**Hand-over note: school sumo robots**

I visited a secondary school whose technology department runs a robotics course. Each year pupils build and program a class set of 20 small self-driving sumo robots, then fight them in pairs. The school wants a proven robot that pupils can program and teachers can repair.

**The ring and the rules**
- The ring is black, 914 mm across, with a 25 mm white border. The robot must turn back at the border by itself.
- The class limit is 500 g, ready to fight.
- One press starts a five-second wait, then the robot drives off. Another press must stop the drive even if the pupil's program has hung.
- Finding the opponent isn't required. They meet by chance, from any side.

**What it must do**
- Drive at 90 mm/s or more and push with at least 2.5 N.
- Leave no more than 0.2 mm under its front edge, because other robots carry thin blades.
- Carry a 500 g opponent that climbs its front (5 N).
- Take a 25 N head-on knock on anything that stands out.

**Living with it**
- It is stored in bays 260 mm square and 60 mm high.
- It runs at 6 V on alkaline AA cells, which the school stocks. A pupil should change them in five minutes with one hand tool.
- Use is indoors, on a dry floor.

**Money and making**
The aim is 300 euros each to make, in one lot of 20. The maker is a small plastics and model workshop. It can't pay for moulds or press tools at this number, and one technician does all the assembly. Simple jigs are fine.

---

**What a bout asks of 500 grams**

The robot doesn't look for its opponent, so a hit can come from any side. Its shape has to defend it all round. Grip limits the push: at about 470 g, with 88% of the weight on the tyres and a friction of 0.8, it is 0.47 × 9.81 × 0.88 × 0.8 = 3.2 N. Every gram is wanted on the tyres, but the class stops at 500 g.

The structural cases are 5 N down on the front and 25 N along the direction of travel on anything that juts out.

**A slope on every side**

A box with a wedge in front is easier to build, but its flanks give a blade something to push against. A cone has no flank. Forming one in a single piece needs a mould, and a 1,000 euro mould adds 50 euros to each of 20 robots, a sixth of the price aim. I build the cone from twelve flat facets at 36 degrees, cut from sheet and cemented round a disc on a jig.

The base is 220 mm across flats and 228 mm across corners. Growing to 260 mm across corners, to fill the bay, would add about 32 g of sheet and take the robot past the class limit. Sixteen facets would look rounder, but each would be only 21.4 mm wide where the drive has to pass through, exactly the width of that opening. Twelve leave at least 3.3 mm of sheet on each side.

The sheet is 2.4 mm polycarbonate, which takes knocks without cracking and can be cemented. Going to 3 mm adds about 40 g in the shell and the deck, which again breaks the limit. The deck uses the same sheet, so the shop buys one thickness of sheet for both.

**Standing the drives on end**

Each wheel gets a standard hobby servo altered to turn endlessly. Motor, gears, driver and output bush come in one cheap case. Separate gearmotors would need their own drivers. Encoders would add cost, and turning back at a border doesn't need them, so the drive is open loop.

Pushing at 3.2 N asks 3.2 × 0.020 / 2 = 0.032 N m of each servo, which gives 0.13 N m steadily and 0.4 N m at stall. At 300 degrees a second, a 40 mm wheel runs at 105 mm/s. The wheel carries about 2 N close to the servo's collar, or 8 N with an opponent on that side. The tyre's middle is 6 mm beyond the collar, which may double the load on the bush: 16 / (5.9 × 4) = 0.7 MPa where nylon takes several, so the servo's own bush is enough.

Laid flat inside the shell, the servos would have to move inward by more than 20 mm each. The wheels would then run into the cell holder, and moving the holder forward leaves no clearance under the shell. So the servos stand on end and their backs come out through two facets. The track stays at 85 mm.

Wheel size follows. A 60 mm wheel lifts the case to 60.3 mm, over the bay's height. A 30 mm wheel puts the servo's lower ear below the floor. With 40 mm, the case ends at 50.3 mm and the ear clears the floor by 2.9 mm. The upper ear is sawn off.

**Taking the knock without moving the axle**

The exposed cases must take 25 N. Each stands in a fork milled from 6 mm aluminium 6061, and the shell's window leaves 0.7 mm on each side, so a knock goes to the fork first. At the very top of the case, 25 N levers about 66 N onto the end of one prong. The weakest section is the 4 mm neck at the prong's root, between the fork's inside corner and the corner of the tongue below: 66 × 17.8 / (6 × 4² / 6) = 73 MPa, against a yield of about 275 MPa. The fork's floor also fixes the axle height, so nobody has to set it.

**A front edge that rests on the floor**

A hinged blade would follow the floor but adds weight and a joint to bend. Instead, the four cells sit ahead of the axle and tip the robot half a degree forward. PTFE tape of 0.08 mm under the front rim then slides on the floor, and the edge stays about 0.1 mm up. With the cells behind, the front would ride nearly 2 mm high.

The rim's underside is lapped flat after cementing, so sheet tolerance doesn't enter the gap. Two 0.25 mm skids near the front corners carry the nose when the front edge hangs over the ring's edge, and the back has the same set of tapes. The weight of an opponent on the front edge goes through the shell to the floor.

**Seeing the border, and stopping for certain**

Two infrared sensors look down, 2.4 mm above the floor when the robot is level and a little less as it leans, 83 mm from the centre and 30 degrees either side of straight ahead. On a square approach they see white with the tyres still 96 mm inside the ring's edge. Printed black shrouds keep out the light that the clear shell lets in.

The stop can't depend on the program. The button on top toggles a hardware latch, which feeds or cuts both servos through a transistor switch. It is off at power-up. The button stands 0.45 mm above the disc but 0.25 mm below the filler bead round it, so a robot on its back doesn't press it.

A resettable fuse sits on the holder's plus terminal. It trips at 2.2 A, below the 3 A of the main rocker and the power plugs.

**Made twenty at a time**

Facets, disc, deck and blocks are cut from polycarbonate, with inside corners that a 3 mm cutter can leave. Wheels are turned from ABS bar and tyres from natural rubber tube, bonded into a groove. The bracket under the control board is laser cut and bent. Boards come from a board house, with through-hole parts where possible for hand soldering.

**Leads, assembly and fresh cells**

The control board leans at 30 degrees under the rear facets with its plugs facing down and inward. Servo and battery plugs are one series, with three and two ways; sensor and start plugs are a smaller one, with three and four. So only left and right of a pair can be swapped. The servo and sensor leads are tied to the deck clear of the tyres.

The technician builds the shell, the two drive units and the controller separately. Sensors and cell holder go on the deck first, then controller and drives, screwed from below. Leads and cells follow. The shell drops over the servos, stands on four blocks in seats in the deck, and takes four M3 screws from below.

To change cells, a pupil removes those four screws with one 2 mm hex key, lifts the shell, pulls one plug and opens a strap. The start lead has slack for a 100 mm lift.

**Check against the brief**

- Mass: not shown yet. The estimate is 470 g and the margin only 30 g, so the first robot must be weighed.
- Storage: met, 228 mm across corners and 51.2 mm high.
- Speed: met on fresh cells at the servo's rated speed, 105 mm/s; on worn cells to be tested. Below about 6 × 90 / 105 = 5.1 V it misses 90 mm/s; a faster servo or a larger wheel would mend that.
- Push: 3.2 N by calculation; tyre grip is to be tested.
- Front gap: met under the front facet, about 0.1 mm. It grows round the cone: the sides ride about 1 mm up and the back up to 1.9 mm, slightly less once the tyres squash. A thin blade can get in there, and the school has yet to be asked whether a low front alone will do.
- Opponent on the front: met. The rim rests on the floor, and a strip of facet 40 mm wide sees 5 × 84 / 4 / (40 × 2.4² / 6) = 2.7 MPa; polycarbonate yields at about 60. On a side it is different: 5 N at 100 mm out gives 5 × 57.5 = 288 N mm about the near tyre, against 4.6 × 42.5 = 196 N mm from the robot's weight. The far tyre lifts and the rim lands. To prevent it, the side rims need skids that nearly reach the floor.
- 25 N knock: the fork holds; the servo's plastic case and ear are to be tested, and so is the deck, which may flex enough to let the case touch the shell.
- Border: to be tested with the program. The front edge overhangs the ring by 11 mm when the sensors trip, and nothing watches behind while reversing. That calls for two rear sensors on J8, which aren't in the model yet.
- Start delay: to be tested with the program.
- Stop: met, independent of the program.
- Supply: met, four AA cells in series give 6 V.
- Cell change: one tool, met; five minutes, to be tested.
- Cost: not costed. Hobby servos, flat sheet, no moulds and no encoders serve it, but parts and hours must be added up against the 300 euros before release.
- Programming and repair: drives and boards unscrew for repair. The control board still needs a programming socket, and the robot isn't proven until a first one has fought.

The exposed servo backs come with the wide track, and they give an opponent something to catch. That stays open until they get sloped guards.

design.py (build123d, millimetres) builds the pieces and their assembly, and ends with product, the parts list, where each made piece names the folder of its shop programs. Its other words: bodies: what moves as one, the first standing still; joins: how the copies of a body hold; joints: a tree, each at 0 in the pose drawn; holds_by: the pair that keeps a setting, or hand, or load; rolls: how it runs on the floor; cables: drawn only; order: each copy with the way it comes from, and how far; show: about six seconds of the product at work; along: threaded on before the wire is fixed; in_place: wound, tied or threaded where it sits; yearly: how many are made in a year; spec: the ratings, loads, sizes and flows of such a product; drives: what moves each axis. Part 1 of 2:

FILE: design.py
"""Faceted-cone sumo robot. The axle lies along x, the front is +y, the floor is z = 0."""

import math
from collections import namedtuple

from build123d import *


UP = (Align.CENTER, Align.CENTER, Align.MIN)
DOWN = (Align.CENTER, Align.CENTER, Align.MAX)
SIDES = (-1, 1)  # left, right

# ---- Stock and holes
SHEET = 2.4  # polycarbonate of shell and chassis
SKIN = 1.6  # what a pocket leaves of a facet or the top disc; it is cut from the outer face's zero, so the sheet's tolerance drops out
METAL = 1.5  # aluminium of the board bracket
BEND_R = METAL
PCB = 1.6
M3, M4 = 3, 4
M3_CLEAR = 3.4
PCB_HOLE = 3.2
CORNER_R = 1.6  # inside corners that a 3 mm cutter leaves
RELIEF_R, RELIEF_INSET = 1.5, 1  # that cutter runs into the corners of a pocket that takes a square piece
LEAD_IN = 0.5
CLINCH_HOLE, CLINCH_SHANK, CLINCH_D, CLINCH_H, STANDOFF_L = 4.2, 0.9, 6.3, 1.5, 3  # M3 self-clinching nuts and standoffs

# ---- Shell
FACETS = 12
FACET_PITCH = 360 / FACETS
BASE_R = 110  # centre to the middle of a facet's lower edge
TOP_R = 42  # the same at its upper edge; also the radius of the top disc
SLOPE = 36
SIN, COS, TAN = (f(math.radians(SLOPE)) for f in (math.sin, math.cos, math.tan))
# Drawn level. The cells tip it half a degree onto its front skids: the tyres then carry 88% of the weight,
# and the rim clears the floor by 0.1 in front, 0.8 at the sides and 1.6 behind. The tyres may lose 0.55 before the rear skids bear
RIM_Z = 1  # underside of the rim
LIP = 0.1  # the rim is a wedge, with only this land at its edge
LIP_Z = RIM_Z + LIP * COS
MITRE = math.tan(math.radians(FACET_PITCH / 2))  # half a facet's width for each mm from the centre
FACET_L = (BASE_R - TOP_R) / COS
RIM_BEVEL = (SHEET - LIP) / TAN  # the underside of the rim lies parallel to the floor
TOP_Z = LIP_Z + FACET_L * SIN
BEAD_R0, BEAD_R1, BEAD_H = 40.2, 43.8, 0.7  # filler round the top disc; it guards the start button
NOTCH_W = 4.3
LABEL_L, LABEL_W, TAPE = 15, 7, 0.1
PATCH_L, PATCH_W, PATCH_X = 15, 4, 78
FACET_HOLE_D, FACET_HOLE_AT, FACET_HOLE_ANGLE = 2, (8, 63), 240
PLAIN_ANGLES = (300, 60, 90, 120, 270)

# ---- Skids: PTFE under the rim itself, so that no other piece has a say in the wedge's height and an opponent's weight goes straight to the floor
GLIDE_R, GLIDE_W = 108, 3
LIP_TAPE_L, LIP_TAPE_T, LIP_TAPE_ANGLES = 50, 0.08, (90, 270)
SKID_L, SKID_T, SKID_OFFSET = 12, 0.25, 21  # at the four corners, thicker by what the tilt lifts them
SKID_SPOTS = ((60, -1), (120, 1), (240, -1), (300, 1))  # facet and its end

# ---- Shell blocks: each is set into a pocket of its facet and stands in a seat of the deck. The shell fits either way round
BLOCK, BLOCK_R = 10, 75  # four blocks on a circle of 150
BLOCK_ANGLES = (30, 150, 210, 330)
BLOCK_NOSE, BLOCK_FILLET = 2, 3  # the head's ends are square to the facet
POCKET_PLAY = 0.1  # in all, for the cement
POCKET_W, POCKET_L = BLOCK + POCKET_PLAY, BLOCK / COS + POCKET_PLAY
POCKET_Y = (BASE_R - BLOCK_R - (SKIN + BLOCK_NOSE) * SIN) / COS  # along the facet
SEAT_D, SEAT_DEPTH, SHELL_HOLE = 14.8, 0.8, 3.8  # the seat takes the block's corners with 0.3 of play
INSERT_D, INSERT_L, INSERT_HOLE, INSERT_MOUTH = 4, 6, 8, 4.8

# ---- Servo: standard size, standing on end; its back is the black housing that juts through a facet; z is the output's axis
SERVO_L, SERVO_W = 40.4, 20
SERVO_AXIS = 10.1  # from the lower end of the case
SERVO_BACK, SERVO_SHOULDER, SERVO_FRONT = 26.7, 5.8, 10  # from the seat of the ear
SERVO_COVER = 3  # rear cover
SERVO_SCREW_INSET = 2.1  # the four case screws
EAR_T, EAR_L, EAR_HOLE, EAR_REACH, EAR_PITCH = 2.5, 7, 4.4, 14.65, 10  # standard servo ear
COLLAR_D, COLLAR_H = 13, 1.6
SPLINE_D, SPLINE_H, SPLINE_TEETH = 5.9, 3.8, 25  # standard 25-tooth servo spline
SPLINE_TOP = SERVO_FRONT + COLLAR_H + SPLINE_H
HORN_D, HORN_T, HORN_PCD, HORN_HOLES, HORN_HOLE = 21, 2, 15, 4, 2.4  # round servo horn
HORN_FACE = SPLINE_TOP + 1.2
LEAD_INSET = 4  # the lead's outlet, from the back
SERVO_X = 87  # the backs of the servos
EAR_X = SERVO_X - SERVO_BACK
SHOULDER_X = EAR_X - SERVO_SHOULDER
WINDOW_PLAY = 0.7  # under the gasket
WINDOW_W = SERVO_W + 2 * WINDOW_PLAY
WINDOW_Y0 = (BASE_R - SERVO_X - WINDOW_PLAY - SHEET * SIN) / COS  # along the facet; the shell lifts straight off
WINDOW_Y1 = (BASE_R - SHOULDER_X + WINDOW_PLAY) / COS
GASKET_T, GASKET_W = 1, 2.5

# ---- Wheels
TYRE_D, TYRE_W, TYRE_T = 40, 7, 3  # tread and bore are trued to each other within 0.05
AXLE_Z = TYRE_D / 2
TRACK = 85
WHEEL_W, WHEEL_FLANGE_D, WHEEL_SEAT_D, WHEEL_GROOVE_W = 10, 37, 34.1, 7.2  # the tyre is cemented into the groove
WHEEL_WEB, WHEEL_DISH_D, WHEEL_BORE, WHEEL_HOLE = 5, 30, 7, 1.7  # the tapping screws bite into the web
WHEEL_PILOT_D = HORN_D + 0.1
WHEEL_EDGE = 0.4
WHEEL_MID = EAR_X - HORN_FACE - TRACK / 2  # tyre's middle from the horn's face
WHEEL_Z0, WHEEL_Z1 = WHEEL_MID - WHEEL_W / 2, WHEEL_MID + WHEEL_W / 2

# ---- Chassis
CHASSIS_R, CHASSIS_W, CHASSIS_BACK, CHASSIS_Z = 92, 152, -49, 4  # twelve-sided like the shell, its sides and back cut away
DECK_Z = CHASSIS_Z + SHEET
SEAT_Z = DECK_Z - SEAT_DEPTH
WHEEL_SLOT_X, WHEEL_SLOT_Y = (35.5, 49.5), 16.5
PLUG_BAY_X, PLUG_BAY_Y = 40, -40  # fingers reach the plugs from below
LIGHT_HOLES = [(0, 17, 24), (0, 52, 22), (0, 73, 12), *[(s * 17, 76, 10) for s in SIDES]]  # x, y, d
TIE_PITCH, TIE_HOLE = 6, 3.2
SERVO_TIE = (48, -35.5, -67)  # x, y and the heading from +y of the right-hand lead there
SENSOR_TIE = (35.5, 24, 0)

# ---- Servo bracket: milled in one set-up, so the axle's height needs no setting. Its shoulders stand on the deck and its tongue fills a notch there.
# The case stands on the fork's floor, the prongs take a knock, and the ear screws keep the case from rising more than 0.1.
FORK_T, FORK_W, FORK_H, FORK_CHEEK, FORK_TIP, FORK_R = 6, 40, 20.5, 9.5, 3.5, 1.25
FORK_GAP = SERVO_W + 0.2
FORK_FLOOR = AXLE_Z - SERVO_AXIS - DECK_Z
TONGUE_W, TONGUE_DROP, TONGUE_R = 20, 4.9, 2
NOTCH_Y, NOTCH_CHAMFER = TONGUE_W / 2 + 0.15, 0.8  # the tongue's notch in the deck
FOOT_HOLE_Y, FOOT_THREAD, FOOT_DRILL = 16, 7, 8.5
EAR_DROP = 0.1  # the screws sit low in the ear's holes
EAR_Z = AXLE_Z - EAR_REACH - EAR_DROP

# ---- Control board: solder side out; u runs across, v up the slope, n toward the parts
BOARD_L, BOARD_W, BOARD_TILT = 76, 48, 30
BOARD_Y, BOARD_Z = -62, 20.5
BOARD_HOLE_U, BOARD_HOLE_V = 32, (-17, 20)
BOARD_HOLES = [(s * BOARD_HOLE_U, v) for s in SIDES for v in BOARD_HOLE_V]
BOARD_SIN, BOARD_COS = math.sin(math.radians(BOARD_TILT)), math.cos(math.radians(BOARD_TILT))
BOARD = Plane((0, BOARD_Y, BOARD_Z), x_dir=(-1, 0, 0), z_dir=(0, BOARD_SIN, -BOARD_COS))

# ---- Board bracket: two arms on one base, which also holds the power rocker. Standoffs carry the board; two more point down into the deck as pilots
ARM_W, ARM_END_V, ARM_POST_Y = 12, -23, -34  # the posts' middle
ARM_N = PCB + STANDOFF_L - METAL / 2
BASE_EDGE, BASE_L, BASE_HOLE_Y = BEND_R + METAL, 16, 9.5  # from the posts
BASE_W = 2 * BOARD_HOLE_U + ARM_W
PILOT_HOLE = CLINCH_HOLE + 0.2

# ---- Plugs: power goes through JST XH, signals through the smaller JST PH; only left and right of a pair fit each other's socket
Series = namedtuple("Series", "pitch pin hole ends width height top")
XH, PH = Series(2.5, 0.64, 0.95, 4.9, 5.75, 7, 9.8), Series(2, 0.5, 0.75, 3.9, 4.5, 6, 8)
SOCKET_U, SERVO_V, SENSOR_V, PAIR_U, PAIR_V = 22, 2.5, 14, 12, 19.5
SOCKETS = {  # u, v, turn, ways, series
    "left servo": (SOCKET_U, SERVO_V, 90, 3, XH), "right servo": (-SOCKET_U, SERVO_V, 90, 3, XH),
    "left sensor": (SOCKET_U, SENSOR_V, 90, 3, PH), "right sensor": (-SOCKET_U, SENSOR_V, 90, 3, PH),
    "battery": (-PAIR_U, PAIR_V, 0, 2, XH), "start": (PAIR_U, PAIR_V, 0, 4, PH)}

# ---- Edge sensors: the board's y points outward, its z at the floor
SENSOR_R, SENSOR_ANGLES = 83, (120, 60)
SENSOR, SENSOR_H, SENSOR_PINS = 7, 6, (2.8, 2.54)  # CNY70
SENSOR_BOARD_L, SENSOR_BOARD_W, SENSOR_BOARD_Y = 30, 16, -2.5
SENSOR_HOLE_X, SENSOR_PAD_Y, PAD_PITCH, PAD_HOLE = 11, -8, 2.54, 1
SHROUD_T, SHROUD_W, SHROUD_H, SHROUD_BORE = 2, 10, 6.6, 7.4
SHROUD_HOLE = SHROUD_W + 0.5
SENSOR_Z = DECK_Z + SHROUD_T + PCB

# ---- Switches: the start and stop button hangs from the top disc, in its notch; the power rocker faces the floor
START_X, START_H = -38.3, 7
START_PROUD = 0.45  # over the disc, so that it clicks before the finger lands; 0.25 under the bead, on which the robot rests when it lies on its back
START_Z = TOP_Z + START_PROUD - START_H - PCB  # underside of the start board
START_BOARD = (-4.5, 37.5, 18)  # from and to along x from the button, and width
START_HOLES, START_SOCKET_X = (9.5, 23.5), 32
START_BLOCK_W, START_INSERT_L = 8, 4  # the block is set into a pocket that is routed with the notch
START_BLOCK_X, START_PITCH = sum(START_HOLES) / 2, START_HOLES[1] - START_HOLES[0]
START_BLOCK_H = START_H - START_PROUD - SKIN
ROCKER_X, ROCKER_Y, ROCKER_PAD = 0, -21, (26, 20)  # the bracket's base is wider round the cut-out
ROCKER_L, ROCKER_W, ROCKER_CUT_L, ROCKER_CUT_W = 15, 10.5, 13.5, 8.5  # snap-in rocker switch
ROCKER_RIM, ROCKER_DEPTH, ROCKER_TILT, ROCKER_TABS, ROCKER_EYE = 1.5, 10.5, 11, (0, 5), 14.1

# ---- Battery: four AA cells (IEC LR6) along y
CELL_D, CELL_L, CELL_PITCH = 14.3, 50.3, 15.2
HOLDER_W, HOLDER_L, HOLDER_H, HOLDER_FLOOR, HOLDER_END, HOLDER_Y = 62, 58, 15, 1.8, 1.5, 35
CELL_X = [(k - 1.5) * CELL_PITCH for k in range(4)]
HOLDER_HOLES = [(CELL_X[0], -14), (CELL_X[-1], 14)]
CELL_WAYS = (-1, 1, -1, 1)  # where each plus pole points
CELL_Z = HOLDER_FLOOR + CELL_D / 2
CELL_TIP = HOLDER_L / 2 - HOLDER_END - 1  # the plus contact, from the holder's middle
EYELET_D, EYELET_HEAD = 2, 0.3
STRAP_W, STRAP_T = 10, 1
STRAP_SLOT = (3.2, STRAP_W + 4)
FUSE_L, FUSE_W, FUSE_T, FUSE_PITCH, FUSE_WIRE, FUSE_LEG, FUSE_OFF = 14, 9, 3, 5.1, 0.5, 3, 2.3  # radial resettable fuse
BATTERY_END = HOLDER_Y - HOLDER_L / 2 - EYELET_HEAD


def polar(r, angle):
    return r * math.cos(math.radians(angle)), r * math.sin(math.radians(angle))


def row(count, pitch):
    return [(k - (count - 1) / 2) * pitch for k in range(count)]


def bent_section(plane, *points):
    """The section of a bent bracket, from the corners of its middle line."""
    with BuildSketch() as section:
        with BuildLine():
            FilletPolyline(*points, radius=BEND_R + METAL / 2)
        trace(line_width=METAL)
    face = section.sketch.clean().face()
    return plane * (face if face.normal_at().Z > 0 else -face)


def window(x0, x1, y0, y1, radius):
    """A routed opening between these limits."""
    with BuildSketch(mode=Mode.PRIVATE) as opening:
        with Locations(((x0 + x1) / 2, (y0 + y1) / 2)):
            RectangleRounded(abs(x1 - x0), abs(y1 - y0), radius)
    return opening.sketch


# Places
FACET = Plane((BASE_R, 0, LIP_Z), x_dir=(0, -1, 0), z_dir=(-SIN, 0, -COS)).location
DRIVE_TURNS = (Rot(0, 0, 180), Rot(0, 0, 0))  # left, right
SERVOS = [turn * Plane((EAR_X, 0, AXLE_Z), x_dir=(0, 0, -1), z_dir=(-1, 0, 0)).location for turn in DRIVE_TURNS]
SENSORS = [Rot(0, 0, angle) * Plane((SENSOR_R, 0, SENSOR_Z), x_dir=(0, 1, 0), z_dir=(0, 0, -1)).location for angle in SENSOR_ANGLES]
SOCKET_PLACES = {name: BOARD.location * Location((u, v, PCB), (0, 0, turn)) for name, (u, v, turn, *kind) in SOCKETS.items()}
TIES = [Location((s * x, y, CHASSIS_Z), (0, 0, s * heading)) for x, y, heading in (SERVO_TIE, SENSOR_TIE) for s in SIDES]
ROCKER = Location((ROCKER_X, ROCKER_Y, DECK_Z), (180, 0, 0))
FLIP = Rot(180, 0, 0)
START = Pos(START_X, 0, START_Z)
SOCKET_PLACES["start board"] = START * Pos(START_SOCKET_X, 0) * FLIP * Rot(0, 0, 90)
FUSE = Pos(CELL_X[0], BATTERY_END, DECK_Z + CELL_Z)

# Screws through the chassis, left before right, but the blocks' go round by angle
BLOCK_SCREWS = [polar(BLOCK_R, angle) for angle in BLOCK_ANGLES]
FOOT_SCREWS = [(s * (EAR_X + FORK_T / 2), t * FOOT_HOLE_Y) for s in SIDES for t in SIDES]
BASE_SCREWS = [(s * BOARD_HOLE_U, ARM_POST_Y + BASE_HOLE_Y) for s in SIDES]
SENSOR_SCREWS = [tuple((place * Pos(t * SENSOR_HOLE_X, 0)).position)[:2] for place in SENSORS for t in SIDES]
HOLDER_SCREWS = [(x, HOLDER_Y + y) for x, y in HOLDER_HOLES]
TIE_HOLES = [tuple((place * Pos(t * TIE_PITCH / 2, 0)).position)[:2] for place in TIES for t in SIDES]
CHASSIS_HOLES = {TIE_HOLE: TIE_HOLES, M3_CLEAR: FOOT_SCREWS, SHELL_HOLE: BLOCK_SCREWS, CLINCH_HOLE: SENSOR_SCREWS + HOLDER_SCREWS, PILOT_HOLE: BASE_SCREWS}


# ---------------------------------------------------------------- Shell

def make_facet():
    """Outer face on z = 0, y up the slope from the rim."""
    with BuildPart() as facet:
        with BuildSketch(Plane.YZ):
            Polygon((0, 0), (FACET_L, 0), (FACET_L, SHEET), (RIM_BEVEL, SHEET), (0, LIP), align=None)
        extrude(amount=BASE_R * MITRE + 1, both=True)
        for s in SIDES:  # the mitres lie in planes through the robot's upright axis
            split(bisect_by=Plane((s * BASE_R * MITRE, 0, 0), z_dir=(s, MITRE * COS, MITRE * SIN)), keep=Keep.BOTTOM)
    return facet.part


def make_servo_facet():
    blank, opening = make_facet(), window(-WINDOW_W / 2, WINDOW_W / 2, WINDOW_Y0, WINDOW_Y1, CORNER_R)
    with BuildPart() as facet:
        add(blank)
        extrude(opening, amount=SHEET, mode=Mode.SUBTRACT)
    return facet.part


def make_block_facet():
    blank = make_facet()
    with BuildPart() as facet:
        add(blank)
        with BuildSketch(Plane.XY.offset(SKIN)):  # pocket for the block
            with Locations((0, POCKET_Y)):
                Rectangle(POCKET_W, POCKET_L)
                with GridLocations(POCKET_W - 2 * RELIEF_INSET, POCKET_L - 2 * RELIEF_INSET, 2, 2):
                    Circle(RELIEF_R)
        extrude(amount=SHEET, mode=Mode.SUBTRACT)
    return facet.part


def make_drilled_facet():
    blank = make_facet()
    with BuildPart() as facet:
        add(blank)
        with Locations(FACET_HOLE_AT):
            Hole(FACET_HOLE_D / 2)
    return facet.part


def make_top_disc():
    """Top face on z = 0. Twelve flats under the edge seat on the facets' upper ends."""
    with BuildPart() as disc:
        Cylinder(TOP_R, SHEET, align=DOWN)
        with BuildSketch(Plane.XZ, mode=Mode.PRIVATE) as seat:
            Polygon((TOP_R - SHEET * TAN, -SHEET), (TOP_R + 1, -SHEET), (TOP_R + 1, 0), (TOP_R, 0), align=None)
        flat = extrude(seat.sketch, amount=TOP_R / 3, both=True, mode=Mode.PRIVATE)
        with PolarLocations(0, FACETS):
            add(flat, mode=Mode.SUBTRACT)
        with BuildSketch():
            SlotCenterPoint((-TOP_R, 0), (START_X, 0), NOTCH_W)  # notch for the start button
        extrude(amount=-SHEET, mode=Mode.SUBTRACT)
        with BuildSketch(Plane.XY.offset(-SKIN)):  # pocket for the start block
            with Locations((START_X + START_BLOCK_X, 0)):
                SlotCenterToCenter(START_PITCH, START_BLOCK_W + POCKET_PLAY)
        extrude(amount=-SHEET, mode=Mode.SUBTRACT)
    return disc.part


def make_filler_bead():
    """Fills the twelve corners between the round disc and the facets, and laps over both."""
    facet, disc = make_facet(), make_top_disc()
    with BuildPart() as bead:
        with BuildSketch(Plane.XZ):
            with BuildLine():
                ThreePointArc((BEAD_R0, 0), (TOP_R, BEAD_H), (BEAD_R1, 0))
                Polyline((BEAD_R1, 0), (BEAD_R1, -1.5), (BEAD_R0, -1.5), (BEAD_R0, 0))
            make_face()
        revolve(axis=Axis.Z)
        add([disc] + [Pos(0, 0, -TOP_Z) * Rot(0, 0, k * FACET_PITCH) * FACET * facet for k in range(FACETS)], mode=Mode.SUBTRACT)
        with BuildSketch():
            SlotCenterToCenter(2 * (TOP_R - 0.5) - NOTCH_W, NOTCH_W + 0.2)
            split(bisect_by=Plane.YZ, keep=Keep.BOTTOM)
        extrude(amount=SHEET, both=True, mode=Mode.SUBTRACT)
    return bead.part


def block_height(r):
    """From its seat in the deck up to the neck under its head."""
    return LIP_Z + (BASE_R - r) * TAN - (SKIN + BLOCK_NOSE) / COS - SEAT_Z


def make_shell_block():
    half = BLOCK / 2
    low, high = Vector(half, block_height(BLOCK_R + half)), Vector(-half, block_height(BLOCK_R - half))
    nose = Vector(SIN, COS) * BLOCK_NOSE
    with BuildPart() as block:
        with BuildSketch(Plane.XZ) as side:
            Polygon((-half, 0), (half, 0), low, low + nose, high + nose, high, align=None)
            fillet(side.vertices().sort_by_distance(low)[0], BLOCK_FILLET)
            chamfer(side.vertices().group_by(Axis.Y)[0], LEAD_IN)
        extrude(amount=half, both=True)
        with Locations(FLIP):
            CounterSinkHole(INSERT_D / 2, INSERT_MOUTH / 2, INSERT_HOLE, counter_sink_angle=90)
    return block.part


def make_start_block():
    """The start board bears on z = 0."""
    with BuildPart() as block:
        with BuildSketch():
            SlotCenterToCenter(START_PITCH, START_BLOCK_W)
        extrude(amount=START_BLOCK_H)
        with GridLocations(START_PITCH, 0, 2, 1):
            Hole(INSERT_D / 2)
    return block.part


def make_skid():
    with BuildPart() as skid:
        Box(GLIDE_W, SKID_L, SKID_T, align=DOWN)
    return skid.part


def make_lip_tape():
    with BuildPart() as tape:
        Box(GLIDE_W, LIP_TAPE_L, LIP_TAPE_T, align=DOWN)
    return tape.part


def make_servo_gasket():
    """A U round the servo's case, in the facet's x and y; it is open toward the rim."""
    foot, top = (BASE_R - SERVO_X) / COS, (BASE_R - SHOULDER_X + GASKET_T * SIN) / COS
    with BuildPart() as gasket:
        with BuildSketch() as strip:
            with Locations((0, foot)):
                Rectangle(SERVO_W + 2 * GASKET_W, top - foot + GASKET_W, align=(Align.CENTER, Align.MIN))
                fillet(strip.vertices().group_by(Axis.Y)[-1], GASKET_W)
                Rectangle(SERVO_W, top - foot, align=(Align.CENTER, Align.MIN), mode=Mode.SUBTRACT)
        extrude(amount=GASKET_T)
    return gasket.part


def make_name_label():
    with BuildPart() as label:
        Box(LABEL_L, LABEL_W, TAPE, align=UP)
    return label.part


def make_tape_patch():
    with BuildPart() as patch:
        Box(PATCH_W, PATCH_L, TAPE, align=UP)
    return patch.part


# ---------------------------------------------------------------- Chassis and brackets

def make_chassis():
    x0, x1 = WHEEL_SLOT_X
    openings = [window(s * x0, s * x1, -WHEEL_SLOT_Y, WHEEL_SLOT_Y, 2) for s in SIDES]
    openings += [window(s * x0, s * BASE_R, -NOTCH_Y, NOTCH_Y, 2) for s in SIDES] + [window(-PLUG_BAY_X, PLUG_BAY_X, -BASE_R, PLUG_BAY_Y, 3)]
    with BuildPart() as chassis:
        with BuildSketch() as plate:
            RegularPolygon(CHASSIS_R, FACETS, major_radius=False, rotation=FACET_PITCH / 2)
            with Locations((0, CHASSIS_BACK)):
                Rectangle(CHASSIS_W, 2 * CHASSIS_R, align=(Align.CENTER, Align.MIN), mode=Mode.INTERSECT)
            add(openings, mode=Mode.SUBTRACT)
            fillet([v for v in plate.vertices() if math.hypot(v.X, v.Y) > CHASSIS_R or abs(v.X) > CHASSIS_W / 2 - 1 or v.Y < CHASSIS_BACK + 1], 3)
            for angle in SENSOR_ANGLES:
                with Locations(polar(SENSOR_R, angle)):
                    RectangleRounded(SHROUD_HOLE, SHROUD_HOLE, CORNER_R, rotation=angle, mode=Mode.SUBTRACT)
            with Locations((ROCKER_X, ROCKER_Y)):
                RectangleRounded(ROCKER_L + 3, ROCKER_W + 3, 2, mode=Mode.SUBTRACT)
            with Locations(*[(s * (HOLDER_W + STRAP_SLOT[0]) / 2, HOLDER_Y) for s in SIDES]):
                SlotOverall(STRAP_SLOT[1], STRAP_SLOT[0], rotation=90, mode=Mode.SUBTRACT)
            for x, y, d in LIGHT_HOLES:
                with Locations((x, y)):
                    Circle(d / 2, mode=Mode.SUBTRACT)
        extrude(amount=SHEET)
        for d, spots in CHASSIS_HOLES.items():
            with Locations(*spots):
                Hole(d / 2)
        with Locations(*[(x, y, SHEET) for x, y in BLOCK_SCREWS]):
            Hole(SEAT_D / 2, SEAT_DEPTH)
            Cone(SEAT_D / 2, SEAT_D / 2 + LEAD_IN, LEAD_IN, align=DOWN, mode=Mode.SUBTRACT)
        with BuildSketch(Plane.YZ):  # lead-ins for the tongues
            with Locations((0, SHEET - NOTCH_CHAMFER)):
                Polygon((-NOTCH_Y, 0), (NOTCH_Y, 0), (NOTCH_Y + 1, 1), (-NOTCH_Y - 1, 1), align=None)
        lead_in = extrude(amount=CHASSIS_W / 2 - x0, mode=Mode.PRIVATE)
        with PolarLocations(x0, 2):
            add(lead_in, mode=Mode.SUBTRACT)
    return chassis.part


def fork_outline():
    """The servo bracket's outline, from the middle of its seat on the deck."""
    gap, tongue = FORK_GAP / 2, TONGUE_W / 2
    half = [(tongue, -TONGUE_DROP), (tongue, 0), (FORK_W / 2, 0), (FORK_W / 2, FORK_CHEEK), (gap + FORK_TIP, FORK_H),
            (gap + 2 * LEAD_IN, FORK_H), (gap, FORK_H - 2 * LEAD_IN), (gap, FORK_FLOOR)]
    with BuildSketch(mode=Mode.PRIVATE) as outline:
        Polygon(*half, *[(-x, y) for x, y in reversed(half)], align=None)
        fillet([v for v in outline.vertices() if abs(v.X) < gap + 0.1 and -0.1 < v.Y < FORK_FLOOR + 0.1], FORK_R)
        fillet(outline.vertices().group_by(Axis.Y)[0], TONGUE_R)
    return outline.sketch


def make_servo_bracket():
    """The ear's seat is x = 0, the deck z = 0."""
    with BuildPart() as bracket:
        extrude(Plane.YZ * fork_outline(), amount=FORK_T, dir=(1, 0, 0))
        with Locations(*[Location((0, y, EAR_Z - DECK_Z), (0, -90, 0)) for y in row(2, EAR_PITCH)]):
            Hole(M4 / 2)
        with Locations(*[Pos(FORK_T / 2, s * FOOT_HOLE_Y) * FLIP for s in SIDES]):
            Cylinder(M3 / 2, FOOT_THREAD, align=DOWN, mode=Mode.SUBTRACT)
            Cylinder(2.5 / 2, FOOT_DRILL, align=DOWN, mode=Mode.SUBTRACT)
    return bracket.part


def arm_point(v):
    """y and z on the middle line of the board bracket's arm, from the foot of its post."""
    point = BOARD.from_local_coords((0, v, ARM_N))
    return point.Y - ARM_POST_Y, point.Z - DECK_Z


ARM_KNEE_V = -arm_point(0)[0] / BOARD_COS  # where arm and post meet


def bracket_base():
    """The flat part of the board bracket, from the foot of its posts."""
    with BuildSketch(mode=Mode.PRIVATE) as base:
        with Locations((0, BASE_EDGE)):
            Rectangle(BASE_W, BASE_L - BASE_EDGE, align=(Align.CENTER, Align.MIN))
        with Locations((ROCKER_X, ROCKER_Y - ARM_POST_Y)):
            Rectangle(*ROCKER_PAD)
        fillet([v for v in base.vertices() if v.Y > BASE_L - 0.1], 2)
        with Locations((ROCKER_X, ROCKER_Y - ARM_POST_Y)):
            Rectangle(ROCKER_CUT_L, ROCKER_CUT_W, mode=Mode.SUBTRACT)
    return base.sketch


def make_board_bracket():
    section = bent_section(Plane.YZ, (BASE_HOLE_Y, METAL / 2), (0, METAL / 2), arm_point(ARM_KNEE_V), arm_point(ARM_END_V))
    with BuildPart() as bracket:
        extrude(bracket_base(), amount=METAL)
        for s in SIDES:
            extrude(Pos(s * BOARD_HOLE_U, 0) * section, amount=ARM_W / 2, both=True)
            with Locations((s * BOARD_HOLE_U, BASE_HOLE_Y), *[Location((s * BOARD_HOLE_U, *arm_point(v)), (BOARD_TILT, 0, 0)) for v in BOARD_HOLE_V]):
                Cylinder(CLINCH_HOLE / 2, 2 * METAL, mode=Mode.SUBTRACT)
    return bracket.part


def make_sensor_shroud():
    """Spaces the sensor board off the deck and keeps daylight from the sensor."""
    with BuildPart() as shroud:
        with BuildSketch():
            RectangleRounded(SENSOR_BOARD_L, SHROUD_W, 2)
        extrude(amount=SHROUD_T)
        with BuildSketch():
            RectangleRounded(SHROUD_W, SHROUD_W, CORNER_R)
        extrude(amount=SHROUD_H)
        chamfer(shroud.faces().sort_by(Axis.Z)[-1].edges(), 0.3)
        Box(SHROUD_BORE, SHROUD_BORE, SHROUD_H, align=UP, mode=Mode.SUBTRACT)
        with Locations(*[(s * SENSOR_HOLE_X, 0) for s in SIDES]):
            Hole(M3_CLEAR / 2)
    return shroud.part


# ---------------------------------------------------------------- Drive

def make_wheel():
    """z = 0 bears on the horn, whose rim centres the wheel."""
    with BuildPart() as wheel:
        with Locations((0, 0, WHEEL_MID)):
            Cylinder(WHEEL_FLANGE_D / 2, WHEEL_W)
        Cylinder(WHEEL_PILOT_D / 2, WHEEL_W, align=DOWN, mode=Mode.SUBTRACT)
        with Locations((0, 0, WHEEL_WEB)):
            Cylinder(WHEEL_DISH_D / 2, WHEEL_W, align=UP, mode=Mode.SUBTRACT)
        rims = wheel.edges().filter_by(GeomType.CIRCLE).group_by(Axis.Z)
        chamfer(rims[0] + rims[-1], WHEEL_EDGE)
        with BuildSketch(Plane.XZ):
            with Locations((WHEEL_SEAT_D / 2, WHEEL_MID)):
                Rectangle(TYRE_T, WHEEL_GROOVE_W, align=(Align.MIN, Align.CENTER))
        revolve(axis=Axis.Z, mode=Mode.SUBTRACT)
        Hole(WHEEL_BORE / 2)
        with PolarLocations(HORN_PCD / 2, HORN_HOLES):
            Hole(WHEEL_HOLE / 2)
    return wheel.part


def make_tyre():
    with BuildPart() as tyre:
        Cylinder(TYRE_D / 2, TYRE_W)
        Hole(TYRE_D / 2 - TYRE_T)
    return tyre.part


def make_servo_case():
    """The ear's seat is z = 0; the long end (-x) stands up through the shell, its ear sawn off."""
    middle, far = SERVO_AXIS - SERVO_L / 2, SERVO_AXIS - SERVO_L
    screws = [(middle + s * (SERVO_L / 2 - SERVO_SCREW_INSET), t * (SERVO_W / 2 - SERVO_SCREW_INSET)) for s in SIDES for t in SIDES]
    with BuildPart() as case:
        with BuildSketch(Plane.XY.offset(-SERVO_BACK)):
            with Locations((middle, 0)):
                RectangleRounded(SERVO_L, SERVO_W, 1.2)
        extrude(amount=SERVO_BACK + SERVO_SHOULDER)
        chamfer(case.faces().sort_by(Axis.Z)[0].edges() + case.faces().sort_by(Axis.Z)[-1].edges(), 0.9)
        for z in (SERVO_COVER - SERVO_BACK, -2):  # seams of rear cover and gear cover
            with BuildSketch(Plane.XY.offset(z)):
                with Locations((middle, 0)):
                    Rectangle(SERVO_L + 1, SERVO_W + 1)
                    RectangleRounded(SERVO_L - 0.5, SERVO_W - 0.5, 1, mode=Mode.SUBTRACT)
            extrude(amount=0.3, mode=Mode.SUBTRACT)
        with Locations(*[(x, y, -SERVO_BACK) for x, y in screws]):  # notched corners, each with a screw's head
            Cylinder(2.4, 2, align=UP, mode=Mode.SUBTRACT)
        with Locations(*[(x, y, 0.8 - SERVO_BACK) for x, y in screws]):
            Cylinder(1.6, 1.2, align=UP)
            Box(2, 0.5, 0.6, align=UP, mode=Mode.SUBTRACT)
            Box(0.5, 2, 0.6, align=UP, mode=Mode.SUBTRACT)
        with Locations((far, 0)):
            Box(0.4, SERVO_W - 3, EAR_T, align=UP)  # what the saw left of the upper ear
        with BuildSketch(Plane.XZ):  # raised gear cover
            Polygon((far + 10, SERVO_SHOULDER), (SERVO_AXIS - 1, SERVO_SHOULDER), (SERVO_AXIS - 1, SERVO_FRONT), (far + 16, SERVO_FRONT), align=None)
        extrude(amount=SERVO_W / 2 - 1, both=True)
        with BuildSketch():  # lower ear
            with Locations((SERVO_AXIS, 0)):
                RectangleRounded(2 * EAR_L, SERVO_W - 1, 1.6)
            with Locations(*[(EAR_REACH, y) for y in row(2, EAR_PITCH)]):
                Circle(EAR_HOLE / 2, mode=Mode.SUBTRACT)
        extrude(amount=EAR_T)
        with Locations((0, 0, SERVO_FRONT)):
            Cylinder(COLLAR_D / 2, COLLAR_H, align=UP)
        with Locations((0, 0, SERVO_FRONT + COLLAR_H)):
            Hole(SPLINE_D / 2 + 0.05, 4)  # the output's bush
        with Locations((SERVO_AXIS, 0, LEAD_INSET - SERVO_BACK)):
            Box(3, 4.6, 1.9, mode=Mode.SUBTRACT)  # the lead's outlet
    return case.part


def make_servo_output():
    with BuildPart() as output:
        with Locations((0, 0, SPLINE_TOP)):
            Cylinder(SPLINE_D / 2, SPLINE_H + 4, align=DOWN)
            with PolarLocations(SPLINE_D / 2, SPLINE_TEETH):
                Box(0.6, 0.3, SPLINE_H - 0.4, align=DOWN, mode=Mode.SUBTRACT)
            Hole(M3 / 2, SPLINE_H + 1)
    return output.part


def make_servo_horn():
    with BuildPart() as horn:
        with Locations((0, 0, HORN_FACE)):
            Cylinder(HORN_D / 2, HORN_T, align=DOWN)
            Cylinder(SPLINE_D / 2 + 1.4, HORN_FACE - SPLINE_TOP + SPLINE_H - 0.5, align=DOWN)
        with Locations((0, 0, SPLINE_TOP)):
            Cylinder(SPLINE_D / 2, SPLINE_H, align=DOWN, mode=Mode.SUBTRACT)
            with PolarLocations(SPLINE_D / 2, SPLINE_TEETH):
                Box(0.5, 0.26, SPLINE_H - 0.5, align=DOWN)
        Hole(PCB_HOLE / 2)
        with PolarLocations(HORN_PCD / 2, HORN_HOLES):
            Hole(HORN_HOLE / 2)
    return horn.part


# ---------------------------------------------------------------- Boards and what is soldered to them

def make_control_board():
    with BuildPart() as board:
        with BuildSketch():
            RectangleRounded(BOARD_L, BOARD_W, 1)
            with Locations(*BOARD_HOLES):
                Circle(PCB_HOLE / 2, mode=Mode.SUBTRACT)
            for u, v, turn, ways, series in SOCKETS.values():
                with Locations(Location((u, v), turn)):
                    with GridLocations(series.pitch, 0, ways, 1):
                        Circle(series.hole / 2, mode=Mode.SUBTRACT)
        extrude(amount=PCB)
    return board.part


def make_sensor_board():
    with BuildPart() as board:
        with BuildSketch():
            with Locations((0, SENSOR_BOARD_Y)):
                RectangleRounded(SENSOR_BOARD_L, SENSOR_BOARD_W, 1)
            with GridLocations(2 * SENSOR_HOLE_X, 0, 2, 1):
                Circle(PCB_HOLE / 2, mode=Mode.SUBTRACT)
            with GridLocations(*SENSOR_PINS, 2, 2):
                Circle(0.4, mode=Mode.SUBTRACT)
            with Locations(*[(x, SENSOR_PAD_Y) for x in row(3, PAD_PITCH)]):
                Circle(PAD_HOLE / 2, mode=Mode.SUBTRACT)
        extrude(amount=PCB)
    return board.part


def make_start_board():
    """The button's axis is the origin."""
    x0, x1, width = START_BOARD
    with BuildPart() as board:
        with BuildSketch():
            with Locations(((x0 + x1) / 2, 0)):
                RectangleRounded(x1 - x0, width, 1)
            with Locations(*[(x, 0) for x in START_HOLES]):
                Circle(PCB_HOLE / 2, mode=Mode.SUBTRACT)
            with Locations(*[(START_SOCKET_X, y) for y in row(4, PH.pitch)]):
                Circle(PH.hole / 2, mode=Mode.SUBTRACT)
        extrude(amount=PCB)
    return board.part


def make_edge_sensor():
    with BuildPart() as sensor:
        Box(SENSOR, SENSOR, SENSOR_H, align=UP)
        with Locations(*[(x, 0, SENSOR_H) for x in row(2, SENSOR_PINS[0])]):
            Hole(1.1, 0.5)  # emitter and detector
        with GridLocations(*SENSOR_PINS, 2, 2):
            Box(0.5, 0.5, PCB + 1, align=DOWN)
    return sensor.part


def socket(ways, series):
    """Keyed JST header; its pins lie along x."""
    length = (ways - 1) * series.pitch
    with BuildPart() as header:
        with Locations((0, -0.5)):
            Box(length + series.ends, series.width, series.height, align=UP)
        with Locations((0, -0.5, 2)):
            Box(length + series.ends - 1.5, series.width - 1.5, series.height, align=UP, mode=Mode.SUBTRACT)
        with Locations(*[(x, series.width / 2 - 0.9, 3) for x in row(2, length)]):
            Box(1.2, 1, series.height, align=UP, mode=Mode.SUBTRACT)  # key slots
        with Locations(*[(x, 0, -PCB - 1.4) for x in row(ways, series.pitch)]):
            Box(series.pin, series.pin, series.height + 2.4, align=UP)
    return header.part


def plug(ways, series):
    """Its crimp housing, in the header's coordinates."""
    length = (ways - 1) * series.pitch
    with BuildPart() as housing:
        with Locations((0, -0.5, 2)):
            Box(length + series.ends - 1.5, series.width - 1.5, series.top - 2, align=UP)
        chamfer(housing.faces().sort_by(Axis.Z)[0].edges(), 0.3)
        with Locations((0, -0.5, series.top)):
            Box(length + series.ends - 0.1, series.width, 0.9, align=DOWN)  # grip
        with Locations(*[(x, series.width / 2 - 1, 3.2) for x in row(2, length)]):
            Box(0.9, 0.8, series.top - 4, align=UP)  # keys
        with GridLocations(series.pitch, 0, ways, 1):
            Box(series.pin - 0.04, series.pin - 0.04, series.height, align=UP, mode=Mode.SUBTRACT)  # the contacts grip the pins
    return housing.part


def make_socket_3():
    return socket(3, XH)


def make_socket_2():
    return socket(2, XH)


def make_sensor_socket():
    return socket(3, PH)


def make_start_socket():
    return socket(4, PH)


def make_plug_3():
    return plug(3, XH)


def make_plug_2():
    return plug(2, XH)


def make_sensor_plug():
    return plug(3, PH)


def make_start_plug():
    return plug(4, PH)


def make_start_switch():
    with BuildPart() as body:
        Box(6, 6, 3.5, align=UP)
        with Locations((0, 0, 3.5)):
            Hole(1.85, 1.3)
        with GridLocations(4.5, 7.5, 2, 2):
            Box(0.7, 1.5, 0.3, align=UP)  # solder tails
    return body.part


def make_start_button():
    with BuildPart() as button:
        with Locations((0, 0, START_H)):
            Cylinder(1.75, START_H - 2.7, align=DOWN)
        chamfer(button.edges().sort_by(Axis.Z)[-1], 0.15)
    return button.part


def make_power_switch():
    """The rim's seat is z = 0."""
    with BuildPart() as housing:
        with BuildSketch():
            RectangleRounded(ROCKER_L, ROCKER_W, 1)
        extrude(amount=ROCKER_RIM)
        chamfer(housing.faces().sort_by(Axis.Z)[-1].edges(), 0.5)
        Box(ROCKER_CUT_L - 0.3, ROCKER_CUT_W - 0.3, ROCKER_DEPTH, align=DOWN)
        with BuildSketch(Plane.XZ):  # snap wedges
            end = ROCKER_CUT_L / 2 - 0.2
            Polygon((end, -6.8), (end + 0.6, -METAL - 0.6), (end + 0.2, -METAL), (end, -METAL), align=None)
            mirror(about=Plane.YZ)
        extrude(amount=1.9, both=True)
        with Locations((0, 0, -4)):
            Box(ROCKER_CUT_L - 2.3, ROCKER_CUT_W - 1.7, ROCKER_L, align=UP, mode=Mode.SUBTRACT)
        with Locations(Location((0, 0, ROCKER_RIM / 2), (90, 0, 0))):
            Cylinder(0.65, ROCKER_CUT_W - 0.8, mode=Mode.SUBTRACT)
        with Locations(*[(x, 0, -ROCKER_DEPTH) for x in ROCKER_TABS]):
            Box(0.8, 2.8, 6, align=DOWN)
    return housing.part


def make_power_rocker():
    r, top = ROCKER_CUT_L / 2 - 1.3, ROCKER_RIM / 2 + 0.3
    end = top + r * math.tan(math.radians(ROCKER_TILT))
    with BuildPart() as rocker:
        with BuildSketch(Plane.XZ):
            with Locations(Location((0, ROCKER_RIM / 2), ROCKER_TILT)):  # off
                Circle(r)
                Polygon((0, top), (-r, end), (-r, -2), (r, -2), (r, end), align=None, mode=Mode.INTERSECT)
        extrude(amount=ROCKER_CUT_W / 2 - 1, both=True)
        with Locations(Location((0, 0, ROCKER_RIM / 2), (90, 0, 0))):
            Cylinder(0.6, ROCKER_CUT_W - 0.9)
    return rocker.part


# ---------------------------------------------------------------- Battery

def make_battery_holder():
    inside = HOLDER_L - 2 * HOLDER_END
    with BuildPart() as tray:
        with BuildSketch():
            RectangleRounded(HOLDER_W, HOLDER_L, 1)
        extrude(amount=HOLDER_H)
        with Locations(*[(x, 0, HOLDER_FLOOR) for x in CELL_X]):
            Box(CELL_D + 0.4, inside, HOLDER_H, align=UP, mode=Mode.SUBTRACT)
        with Locations((0, 0, CELL_Z)):
            Box(3 * CELL_PITCH, inside, HOLDER_H, align=UP, mode=Mode.SUBTRACT)  # low ribs part the cells
            Box(HOLDER_W, HOLDER_L / 2, HOLDER_H, align=UP, mode=Mode.SUBTRACT)  # room for fingers
        with Locations(*[(x, y, HOLDER_FLOOR) for x, y in HOLDER_HOLES]):
            CounterSinkHole(PCB_HOLE / 2, 3.36, counter_sink_angle=90)
        with Locations(*[Location((x, 0, CELL_Z), (90, 0, 0)) for x in CELL_X]):
            Cylinder(EYELET_D / 2, HOLDER_L, mode=Mode.SUBTRACT)
    return tray.part


def make_battery_contacts():
    wall = HOLDER_L / 2 - HOLDER_END
    free = wall + CELL_TIP - CELL_L - 0.5
    coil = Helix(pitch=free / 3, height=free, radius=3.8, cone_angle=-28)
    with BuildPart() as spring:
        with BuildSketch(Plane(coil @ 0, z_dir=coil % 0)):
            Circle(0.3)
        sweep(path=coil, is_frenet=True)
    with BuildPart() as contacts:
        with Locations(*[(x, s * (wall - 0.2), CELL_Z) for x in CELL_X for s in SIDES]):
            Box(11, 0.4, 10)
        with Locations(*[(s * CELL_PITCH, wall - 0.2, CELL_Z + 3.5) for s in SIDES], (0, 0.2 - wall, CELL_Z + 3.5)):
            Box(CELL_PITCH, 0.4, 3)  # links that put the cells in series
        with Locations(*[Location((x, s * wall, CELL_Z), (-90 * s, 0, 0)) for x in CELL_X for s in SIDES]):  # eyelets through the end walls
            Cylinder(EYELET_D / 2, HOLDER_END, align=UP)
            with Locations((0, 0, HOLDER_END)):
                Cylinder(EYELET_D, EYELET_HEAD, align=UP)
        for x, way in zip(CELL_X, CELL_WAYS):
            with Locations(Location((x, way * CELL_TIP, CELL_Z), (-90 * way, 0, 0))):
                Cylinder(2.3, 0.8, align=UP)
            with Locations(Location((x, -way * (wall - 0.5), CELL_Z), (-90 * way, 0, 0))):
                add(spring.part)
    return contacts.part


def make_fuse():
    """In a shrink sleeve. Its lower leg is bent to the holder's plus eyelet, the origin; the upper one takes the red lead."""
    with BuildPart() as fuse:
        with Locations((FUSE_LEG + FUSE_L / 2, -FUSE_OFF, FUSE_PITCH / 2)):
            Box(FUSE_L, FUSE_T, FUSE_W)
        fillet(fuse.edges(), 1)
        with Locations(*[Location((0, -FUSE_OFF, z), (0, 90, 0)) for z in (0, FUSE_PITCH)]):
            Cylinder(FUSE_WIRE / 2, FUSE_LEG + 1, align=UP)
        with Locations(Rot(90, 0, 0)):
            Cylinder(FUSE_WIRE, FUSE_OFF + FUSE_WIRE, align=UP)
            Cone(EYELET_D, FUSE_WIRE, FUSE_OFF / 2, align=UP)  # its solder covers the eyelet's head
    return fuse.part


def make_cell():
    with BuildPart() as cell:
        Cylinder(CELL_D / 2, CELL_L - 1.2, align=UP)
        chamfer(cell.edges().filter_by(GeomType.CIRCLE), 0.4)
        Cylinder(2.55, CELL_L, align=UP)
    return cell.part


def make_cell_strap():
    """A loop over the cells and under the chassis, whose underside is z = 0."""
    height, half = SHEET + HOLDER_FLOOR + CELL_D, HOLDER_W / 2
    with BuildSketch(Plane.XZ) as loop:
        Rectangle(2 * half, height, align=(Align.CENTER, Align.MIN))
        fillet(loop.vertices().group_by(Axis.Y)[-1], CELL_D / 2)
    with BuildPart() as strap:
        extrude(offset(loop.sketch, STRAP_T, mode=Mode.PRIVATE), amount=STRAP_W / 2, both=True)
        extrude(loop.sketch, amount=STRAP_W / 2, both=True, mode=Mode.SUBTRACT)
    return strap.part


def make_cable_tie():
    """Through two holes of the chassis and round a lead that runs along y."""
    half, height = TIE_PITCH / 2 - 1, SHEET + 4.4
    with BuildPart() as tie:
        with BuildSketch(Plane.XZ) as loop:
            with Locations((0, -1)):
                Rectangle(2 * half + 2, height + 2, align=(Align.CENTER, Align.MIN))
            fillet(loop.vertices(), 1)
            Rectangle(2 * half, height, align=(Align.CENTER, Align.MIN), mode=Mode.SUBTRACT)
        extrude(amount=1.25, both=True)
        with Locations((0, 0, height)):
            Box(5, 4.7, 3.6, align=UP)  # ratchet head
    return tie.part


# ---------------------------------------------------------------- Fasteners

def button_screw(d, length, flange=0):
    """ISO 7380; with a flange, its part 2."""
    r, height, key = 0.95 * d, 0.55 * d, (d + 1) / 2
    with BuildPart() as screw:
        with BuildSketch(Plane.XZ):
            with BuildLine():
                Polyline((0.42 * d, height), (0, height), (0, -length), (0.38 * d, -length), (d / 2, 0.12 * d - length), (d / 2, 0), (r, 0), (r, 0.1 * d))
                RadiusArc((r, 0.1 * d), (0.42 * d, height), -d)
            make_face()
        revolve(axis=Axis.Z)
        if flange:
            Cylinder(flange / 2, 0.2 * d, align=UP)
        with BuildSketch(Plane.XY.offset(height)):
            RegularPolygon(key / 2, 6, major_radius=False)
        extrude(amount=-2 * height / 3, mode=Mode.SUBTRACT)
    return screw.part


def pan_screw(d, length, head_d, head_h, point):
    with BuildPart() as screw:
        Cylinder(head_d / 2, head_h, align=UP)
        fillet(screw.edges().sort_by(Axis.Z)[-1], head_h / 2)
        Cylinder(d / 2, length - point, align=DOWN)
        with Locations((0, 0, point - length)):
            Cone(max(d / 2 - point, 0.2), d / 2, point, align=DOWN)
        with Locations((0, 0, head_h)):
            Box(d, d / 5, head_h / 2, align=DOWN, mode=Mode.SUBTRACT)
            Box(d / 5, d, head_h / 2, align=DOWN, mode=Mode.SUBTRACT)
    return screw.part


def ring(d, bore, height, align=UP):
    with BuildPart() as piece:
        Cylinder(d / 2, height, align=align)
        Hole(bore / 2)
    return piece.part


def make_short_screw():
    return button_screw(M3, 6, flange=6.9)


def make_screw():
    return button_screw(M3, 8)


def make_ear_screw():
    return button_screw(M4, 8)


def make_horn_screw():
    return pan_screw(M3, 5, 5.6, 2.4, 0.35)


def make_wheel_screw():
    return pan_screw(2.2, 6.5, 4.2, 1.8, 1.75)


def make_holder_screw():
    with BuildPart() as screw:
        Cone(M3 / 2, 3.36, 1.86, align=DOWN)
        Cylinder(M3 / 2, 6, align=DOWN)
        with BuildSketch():
            RegularPolygon(1, 6, major_radius=False)
        extrude(amount=-1.1, mode=Mode.SUBTRACT)
    return screw.part


def make_clinch_nut():
    with BuildPart() as nut:
        Cylinder(CLINCH_D / 2, CLINCH_H, align=UP)
        Cylinder(CLINCH_HOLE / 2, CLINCH_SHANK, align=DOWN)
        Hole(M3 / 2)
    return nut.part


def make_standoff():
    return ring(CLINCH_HOLE, M3, STANDOFF_L)


def make_start_insert():
    return ring(INSERT_D, M3, START_INSERT_L, DOWN)


def make_insert():
    return ring(INSERT_D, M3, INSERT_L, DOWN)

if __name__ == "__main__":
    facet, block_facet, servo_facet, block, gasket = make_facet(), make_block_facet(), make_servo_facet(), make_shell_block(), make_servo_gasket()
    case, output, horn, wheel, tyre = make_servo_case(), make_servo_output(), make_servo_horn(), make_wheel(), make_tyre()
    servo_bracket, skid, lip_tape, shroud = make_servo_bracket(), make_skid(), make_lip_tape(), make_sensor_shroud()
    sensor_board, sensor, cell, tie = make_sensor_board(), make_edge_sensor(), make_cell(), make_cable_tie()
    socket_3, sensor_socket, start_socket = make_socket_3(), make_sensor_socket(), make_start_socket()
    plug_3, sensor_plug, start_plug = make_plug_3(), make_sensor_plug(), make_start_plug()
    screw, short_screw, ear_screw = make_screw(), make_short_screw(), make_ear_screw()
    holder_screw, horn_screw, wheel_screw = make_holder_screw(), make_horn_screw(), make_wheel_screw()
    nut, standoff, insert, start_insert = make_clinch_nut(), make_standoff(), make_insert(), make_start_insert()
    hubs = [servo * Pos(0, 0, HORN_FACE) for servo in SERVOS]
    ears = [servo * Pos(EAR_REACH + EAR_DROP, y, EAR_T) for servo in SERVOS for y in row(2, EAR_PITCH)]
    corners = [BOARD.location * Pos(u, v) for u, v in BOARD_HOLES]
    servo_ports, sensor_ports, start_ports = ([place for name, place in SOCKET_PLACES.items() if word in name] for word in ("servo", "sensor", "start"))
    assembly = Compound(children=[
        Pos(0, 0, CHASSIS_Z) * make_chassis(),  # Chassis-1
        *[Rot(0, 0, angle) * FACET * facet for angle in PLAIN_ANGLES],  # Facet
        *[Rot(0, 0, angle) * FACET * block_facet for angle in BLOCK_ANGLES],  # Block facet
        Rot(0, 0, FACET_HOLE_ANGLE) * FACET * make_drilled_facet(),  # Drilled facet-1
        *[turn * FACET * servo_facet for turn in DRIVE_TURNS],  # Servo facet
        *[turn * FACET * Pos(0, 0, -GASKET_T) * gasket for turn in DRIVE_TURNS],  # Servo gasket
        Pos(0, 0, TOP_Z) * make_top_disc(),  # Top disc-1
        Pos(0, 0, TOP_Z) * make_filler_bead(),  # Filler bead-1
        Pos(0, 0, TOP_Z) * make_name_label(),  # Name label-1
        Pos(PATCH_X, 0, AXLE_Z - SERVO_AXIS + SERVO_L) * make_tape_patch(),  # Tape patch-1
        *[Rot(0, 0, angle) * Pos(GLIDE_R, end * SKID_OFFSET, RIM_Z) * skid for angle, end in SKID_SPOTS],  # Skid
        *[Rot(0, 0, angle) * Pos(GLIDE_R, 0, RIM_Z) * lip_tape for angle in LIP_TAPE_ANGLES],  # Lip tape
        *[Rot(0, 0, angle) * Pos(BLOCK_R, 0, SEAT_Z) * block for angle in BLOCK_ANGLES],  # Shell block
        *[Pos(x, y, SEAT_Z) * FLIP * insert for x, y in BLOCK_SCREWS],  # Insert
        *[Pos(x, y, CHASSIS_Z) * FLIP * screw for x, y in BLOCK_SCREWS],  # Shell screw
        *[servo * case for servo in SERVOS],  # Servo case
        *[servo * output for servo in SERVOS],  # Servo output
        *[servo * horn for servo in SERVOS],  # Servo horn
        *[hub * horn_screw for hub in hubs],  # Horn screw
        *[hub * wheel for hub in hubs],  # Wheel
        *[hub * Pos(0, 0, WHEEL_MID) * tyre for hub in hubs],  # Tyre
        *[hub * Pos(0, 0, -HORN_T) * spot * FLIP * wheel_screw for hub in hubs for spot in PolarLocations(HORN_PCD / 2, HORN_HOLES)],  # Wheel screw
        *[turn * Pos(EAR_X, 0, DECK_Z) * servo_bracket for turn in DRIVE_TURNS],  # Servo bracket
        *[ear * ear_screw for ear in ears],  # Ear screw
        *[Pos(x, y, CHASSIS_Z) * FLIP * screw for x, y in FOOT_SCREWS],  # Bracket screw
        BOARD.location * make_control_board(),  # Control board-1
        Pos(0, ARM_POST_Y, DECK_Z) * make_board_bracket(),  # Board bracket-1
        *[corner * Pos(0, 0, PCB + STANDOFF_L) * FLIP * standoff for corner in corners],  # Standoff
        *[Pos(x, y, DECK_Z + METAL) * FLIP * standoff for x, y in BASE_SCREWS],  # Standoff
        *[corner * FLIP * short_screw for corner in corners],  # Board screw
        *[Pos(x, y, CHASSIS_Z) * FLIP * short_screw for x, y in BASE_SCREWS],  # Board screw
        *[place * socket_3 for place in servo_ports],  # Three-way socket
        *[place * plug_3 for place in servo_ports],  # Three-way plug
        SOCKET_PLACES["battery"] * make_socket_2(),  # Two-way socket-1
        SOCKET_PLACES["battery"] * make_plug_2(),  # Two-way plug-1
        *[place * sensor_socket for place in sensor_ports],  # Sensor socket
        *[place * sensor_plug for place in sensor_ports],  # Sensor plug
        *[place * start_socket for place in start_ports],  # Start socket
        *[place * start_plug for place in start_ports],  # Start plug
        *[place * sensor_board for place in SENSORS],  # Sensor board
        *[place * Pos(0, 0, PCB) * sensor for place in SENSORS],  # Edge sensor
        *[place * Pos(0, 0, PCB) * shroud for place in SENSORS],  # Sensor shroud
        *[Pos(x, y, SENSOR_Z) * screw for x, y in SENSOR_SCREWS],  # Sensor screw
        *[Pos(x, y, CHASSIS_Z) * FLIP * nut for x, y in SENSOR_SCREWS],  # Sensor nut
        ROCKER * make_power_switch(),  # Power switch-1
        ROCKER * make_power_rocker(),  # Power rocker-1
        START * make_start_board(),  # Start board-1
        START * Pos(0, 0, PCB) * make_start_switch(),  # Start switch-1
        START * Pos(0, 0, PCB) * make_start_button(),  # Start button-1
        START * Pos(START_BLOCK_X, 0, PCB) * make_start_block(),  # Start block-1
        *[START * Pos(x, 0, PCB) * FLIP * start_insert for x in START_HOLES],  # Start insert
        *[START * Pos(x, 0) * FLIP * short_screw for x in START_HOLES],  # Start board screw
        Pos(0, HOLDER_Y, DECK_Z) * make_battery_holder(),  # Battery holder-1
        Pos(0, HOLDER_Y, DECK_Z) * make_battery_contacts(),  # Battery contacts-1
        *[Location((x, HOLDER_Y + way * (CELL_TIP - CELL_L), DECK_Z + CELL_Z), (-90 * way, 0, 0)) * cell for x, way in zip(CELL_X, CELL_WAYS)],  # Cell
        *[Pos(x, y, DECK_Z + HOLDER_FLOOR) * holder_screw for x, y in HOLDER_SCREWS],  # Holder screw
        *[Pos(x, y, CHASSIS_Z) * FLIP * nut for x, y in HOLDER_SCREWS],  # Holder nut
        FUSE * make_fuse(),  # Fuse-1
        Pos(0, HOLDER_Y, CHASSIS_Z) * make_cell_strap(),  # Cell strap-1
        *[place * tie for place in TIES],  # Cable tie
    ])


# ---------------------------------------------------------------- Wiring

def lead(d, colours, *way):
    """Wires side by side. Each station of the way: its middle, its heading, and the step from one wire to the next."""
    return [{"d": d, "finish": f"{colour} plastic",
             "through": [["frame", list(Vector(at) + Vector(step) * k), list(Vector(heading).normalized())] for at, heading, step in way]}
            for k, colour in zip(row(len(colours), 1), colours)]


def at_plug(name, series, pin=0, way=1):
    """The station where wires leave a plug (way = -1: enter it); pin counts in pitches from its middle."""
    top = Plane(SOCKET_PLACES[name] * Pos(pin * series.pitch, 0, series.top))
    return top.origin, top.z_dir * way, top.x_dir * series.pitch


ON_EDGE, SINGLE = (0, 0, 1.35), (0, 0, 0)
LEAD_Z = DECK_Z + 2.2  # middle of a three-wire lead that stands on edge on the deck


def servo_lead(s, name):
    x, y, heading = SERVO_TIE
    outlet = s * (SERVO_X - LEAD_INSET)
    return lead(1.3, ("white", "red", "black"), at_plug(name, XH),
                ((s * SOCKET_U, -46.5, LEAD_Z), (0, 1, 0), ON_EDGE),
                ((s * 29.5, -39, LEAD_Z), (s, 0.15, 0), ON_EDGE),
                ((s * x, y, LEAD_Z), (*polar(1, 90 + s * heading), 0), ON_EDGE),
                ((s * 62.5, -27, LEAD_Z), (s, 0.45, 0), ON_EDGE),
                ((s * 82, -16, LEAD_Z), (s * 0.3, 1, 0), ON_EDGE),
                ((outlet, -5.8, 5.1), (0, 1, 0), ON_EDGE),
                ((outlet, -1.7, 6.8), (0, 1, 1), (0, -0.95, 0.95)),
                ((outlet, 0, AXLE_Z - SERVO_AXIS + 1), (0, 0, 1), (0, -1.35, 0)))


def sensor_lead(s, name, place):
    x, y, heading = SENSOR_TIE
    pads = Plane(place * Pos(0, SENSOR_PAD_Y))
    return lead(1.2, ("yellow", "red", "black"), at_plug(name, PH),
                ((s * SOCKET_U, -35.5, 15.5), (0, 1, 0), ON_EDGE),
                ((s * 33, -14, 17.5), (s * 0.1, 1, -0.2), ON_EDGE),
                ((s * 33.3, 12, LEAD_Z), (0, 1, 0), ON_EDGE),
                ((s * x, y, LEAD_Z), (0, 1, 0), ON_EDGE),
                ((s * 36.5, 40, LEAD_Z + 1), (0, 1, 0.2), (-0.5, 0, 1.35)),
                (pads.origin + (0, -6.5, 6.5), (0, 1, 0), pads.x_dir * PAD_PITCH),
                (pads.origin, (0, 0, -1), pads.x_dir * PAD_PITCH))


TAB_Z = DECK_Z + ROCKER_EYE
# The loop over the cells lets the shell rise 100, to pull the plug; the plugs' fourth way is empty
start_lead = lead(1.2, ("orange", "red", "black"), at_plug("start", PH, -0.5),
                  ((-PAIR_U, -32, 19), (-0.15, 1, 0), (-1.4, 0, 0)),
                  ((-19, -14, 27), (-0.3, 1, 0.4), (-1.4, 0, 0)),
                  ((-21, 15, 29), (0, 1, 0), (-1.4, 0, 0)),
                  ((-4, 32, 28), (1, 0, 0), (0, 1.4, 0)),
                  ((13, 15, 27), (0, -1, 0), (1.4, 0, 0)),
                  ((2, 1, 26.5), (-1, 0, 0), (0, -1.6, 0)),
                  at_plug("start board", PH, -0.5, -1))
battery_plus = lead(1.5, ("red",), ((FUSE * Pos(0, -FUSE_OFF, FUSE_PITCH)).position, (0, -1, 0), SINGLE),
                    ((-15, -13, TAB_Z), (0.7, -1, 0), SINGLE),
                    ((ROCKER_X + ROCKER_TABS[0] - 0.4, ROCKER_Y, TAB_Z), (1, 0, 0), SINGLE))
switched_plus = lead(1.5, ("red",), at_plug("battery", XH, -0.5),
                     ((13.5, -32, 17), (0, 1, 0.2), SINGLE),
                     ((ROCKER_X + ROCKER_TABS[1] + 0.4, ROCKER_Y, TAB_Z), (-1, 0, 0), SINGLE))
battery_minus = lead(1.5, ("black",), at_plug("battery", XH, 0.5),
                     ((11, -32.5, 15.5), (0.1, 1, -0.2), SINGLE),
                     ((18.5, -14, 16.5), (0.5, 1, 0), SINGLE),
                     ((CELL_X[-1], BATTERY_END, DECK_Z + CELL_Z), (0, 1, 0), SINGLE))
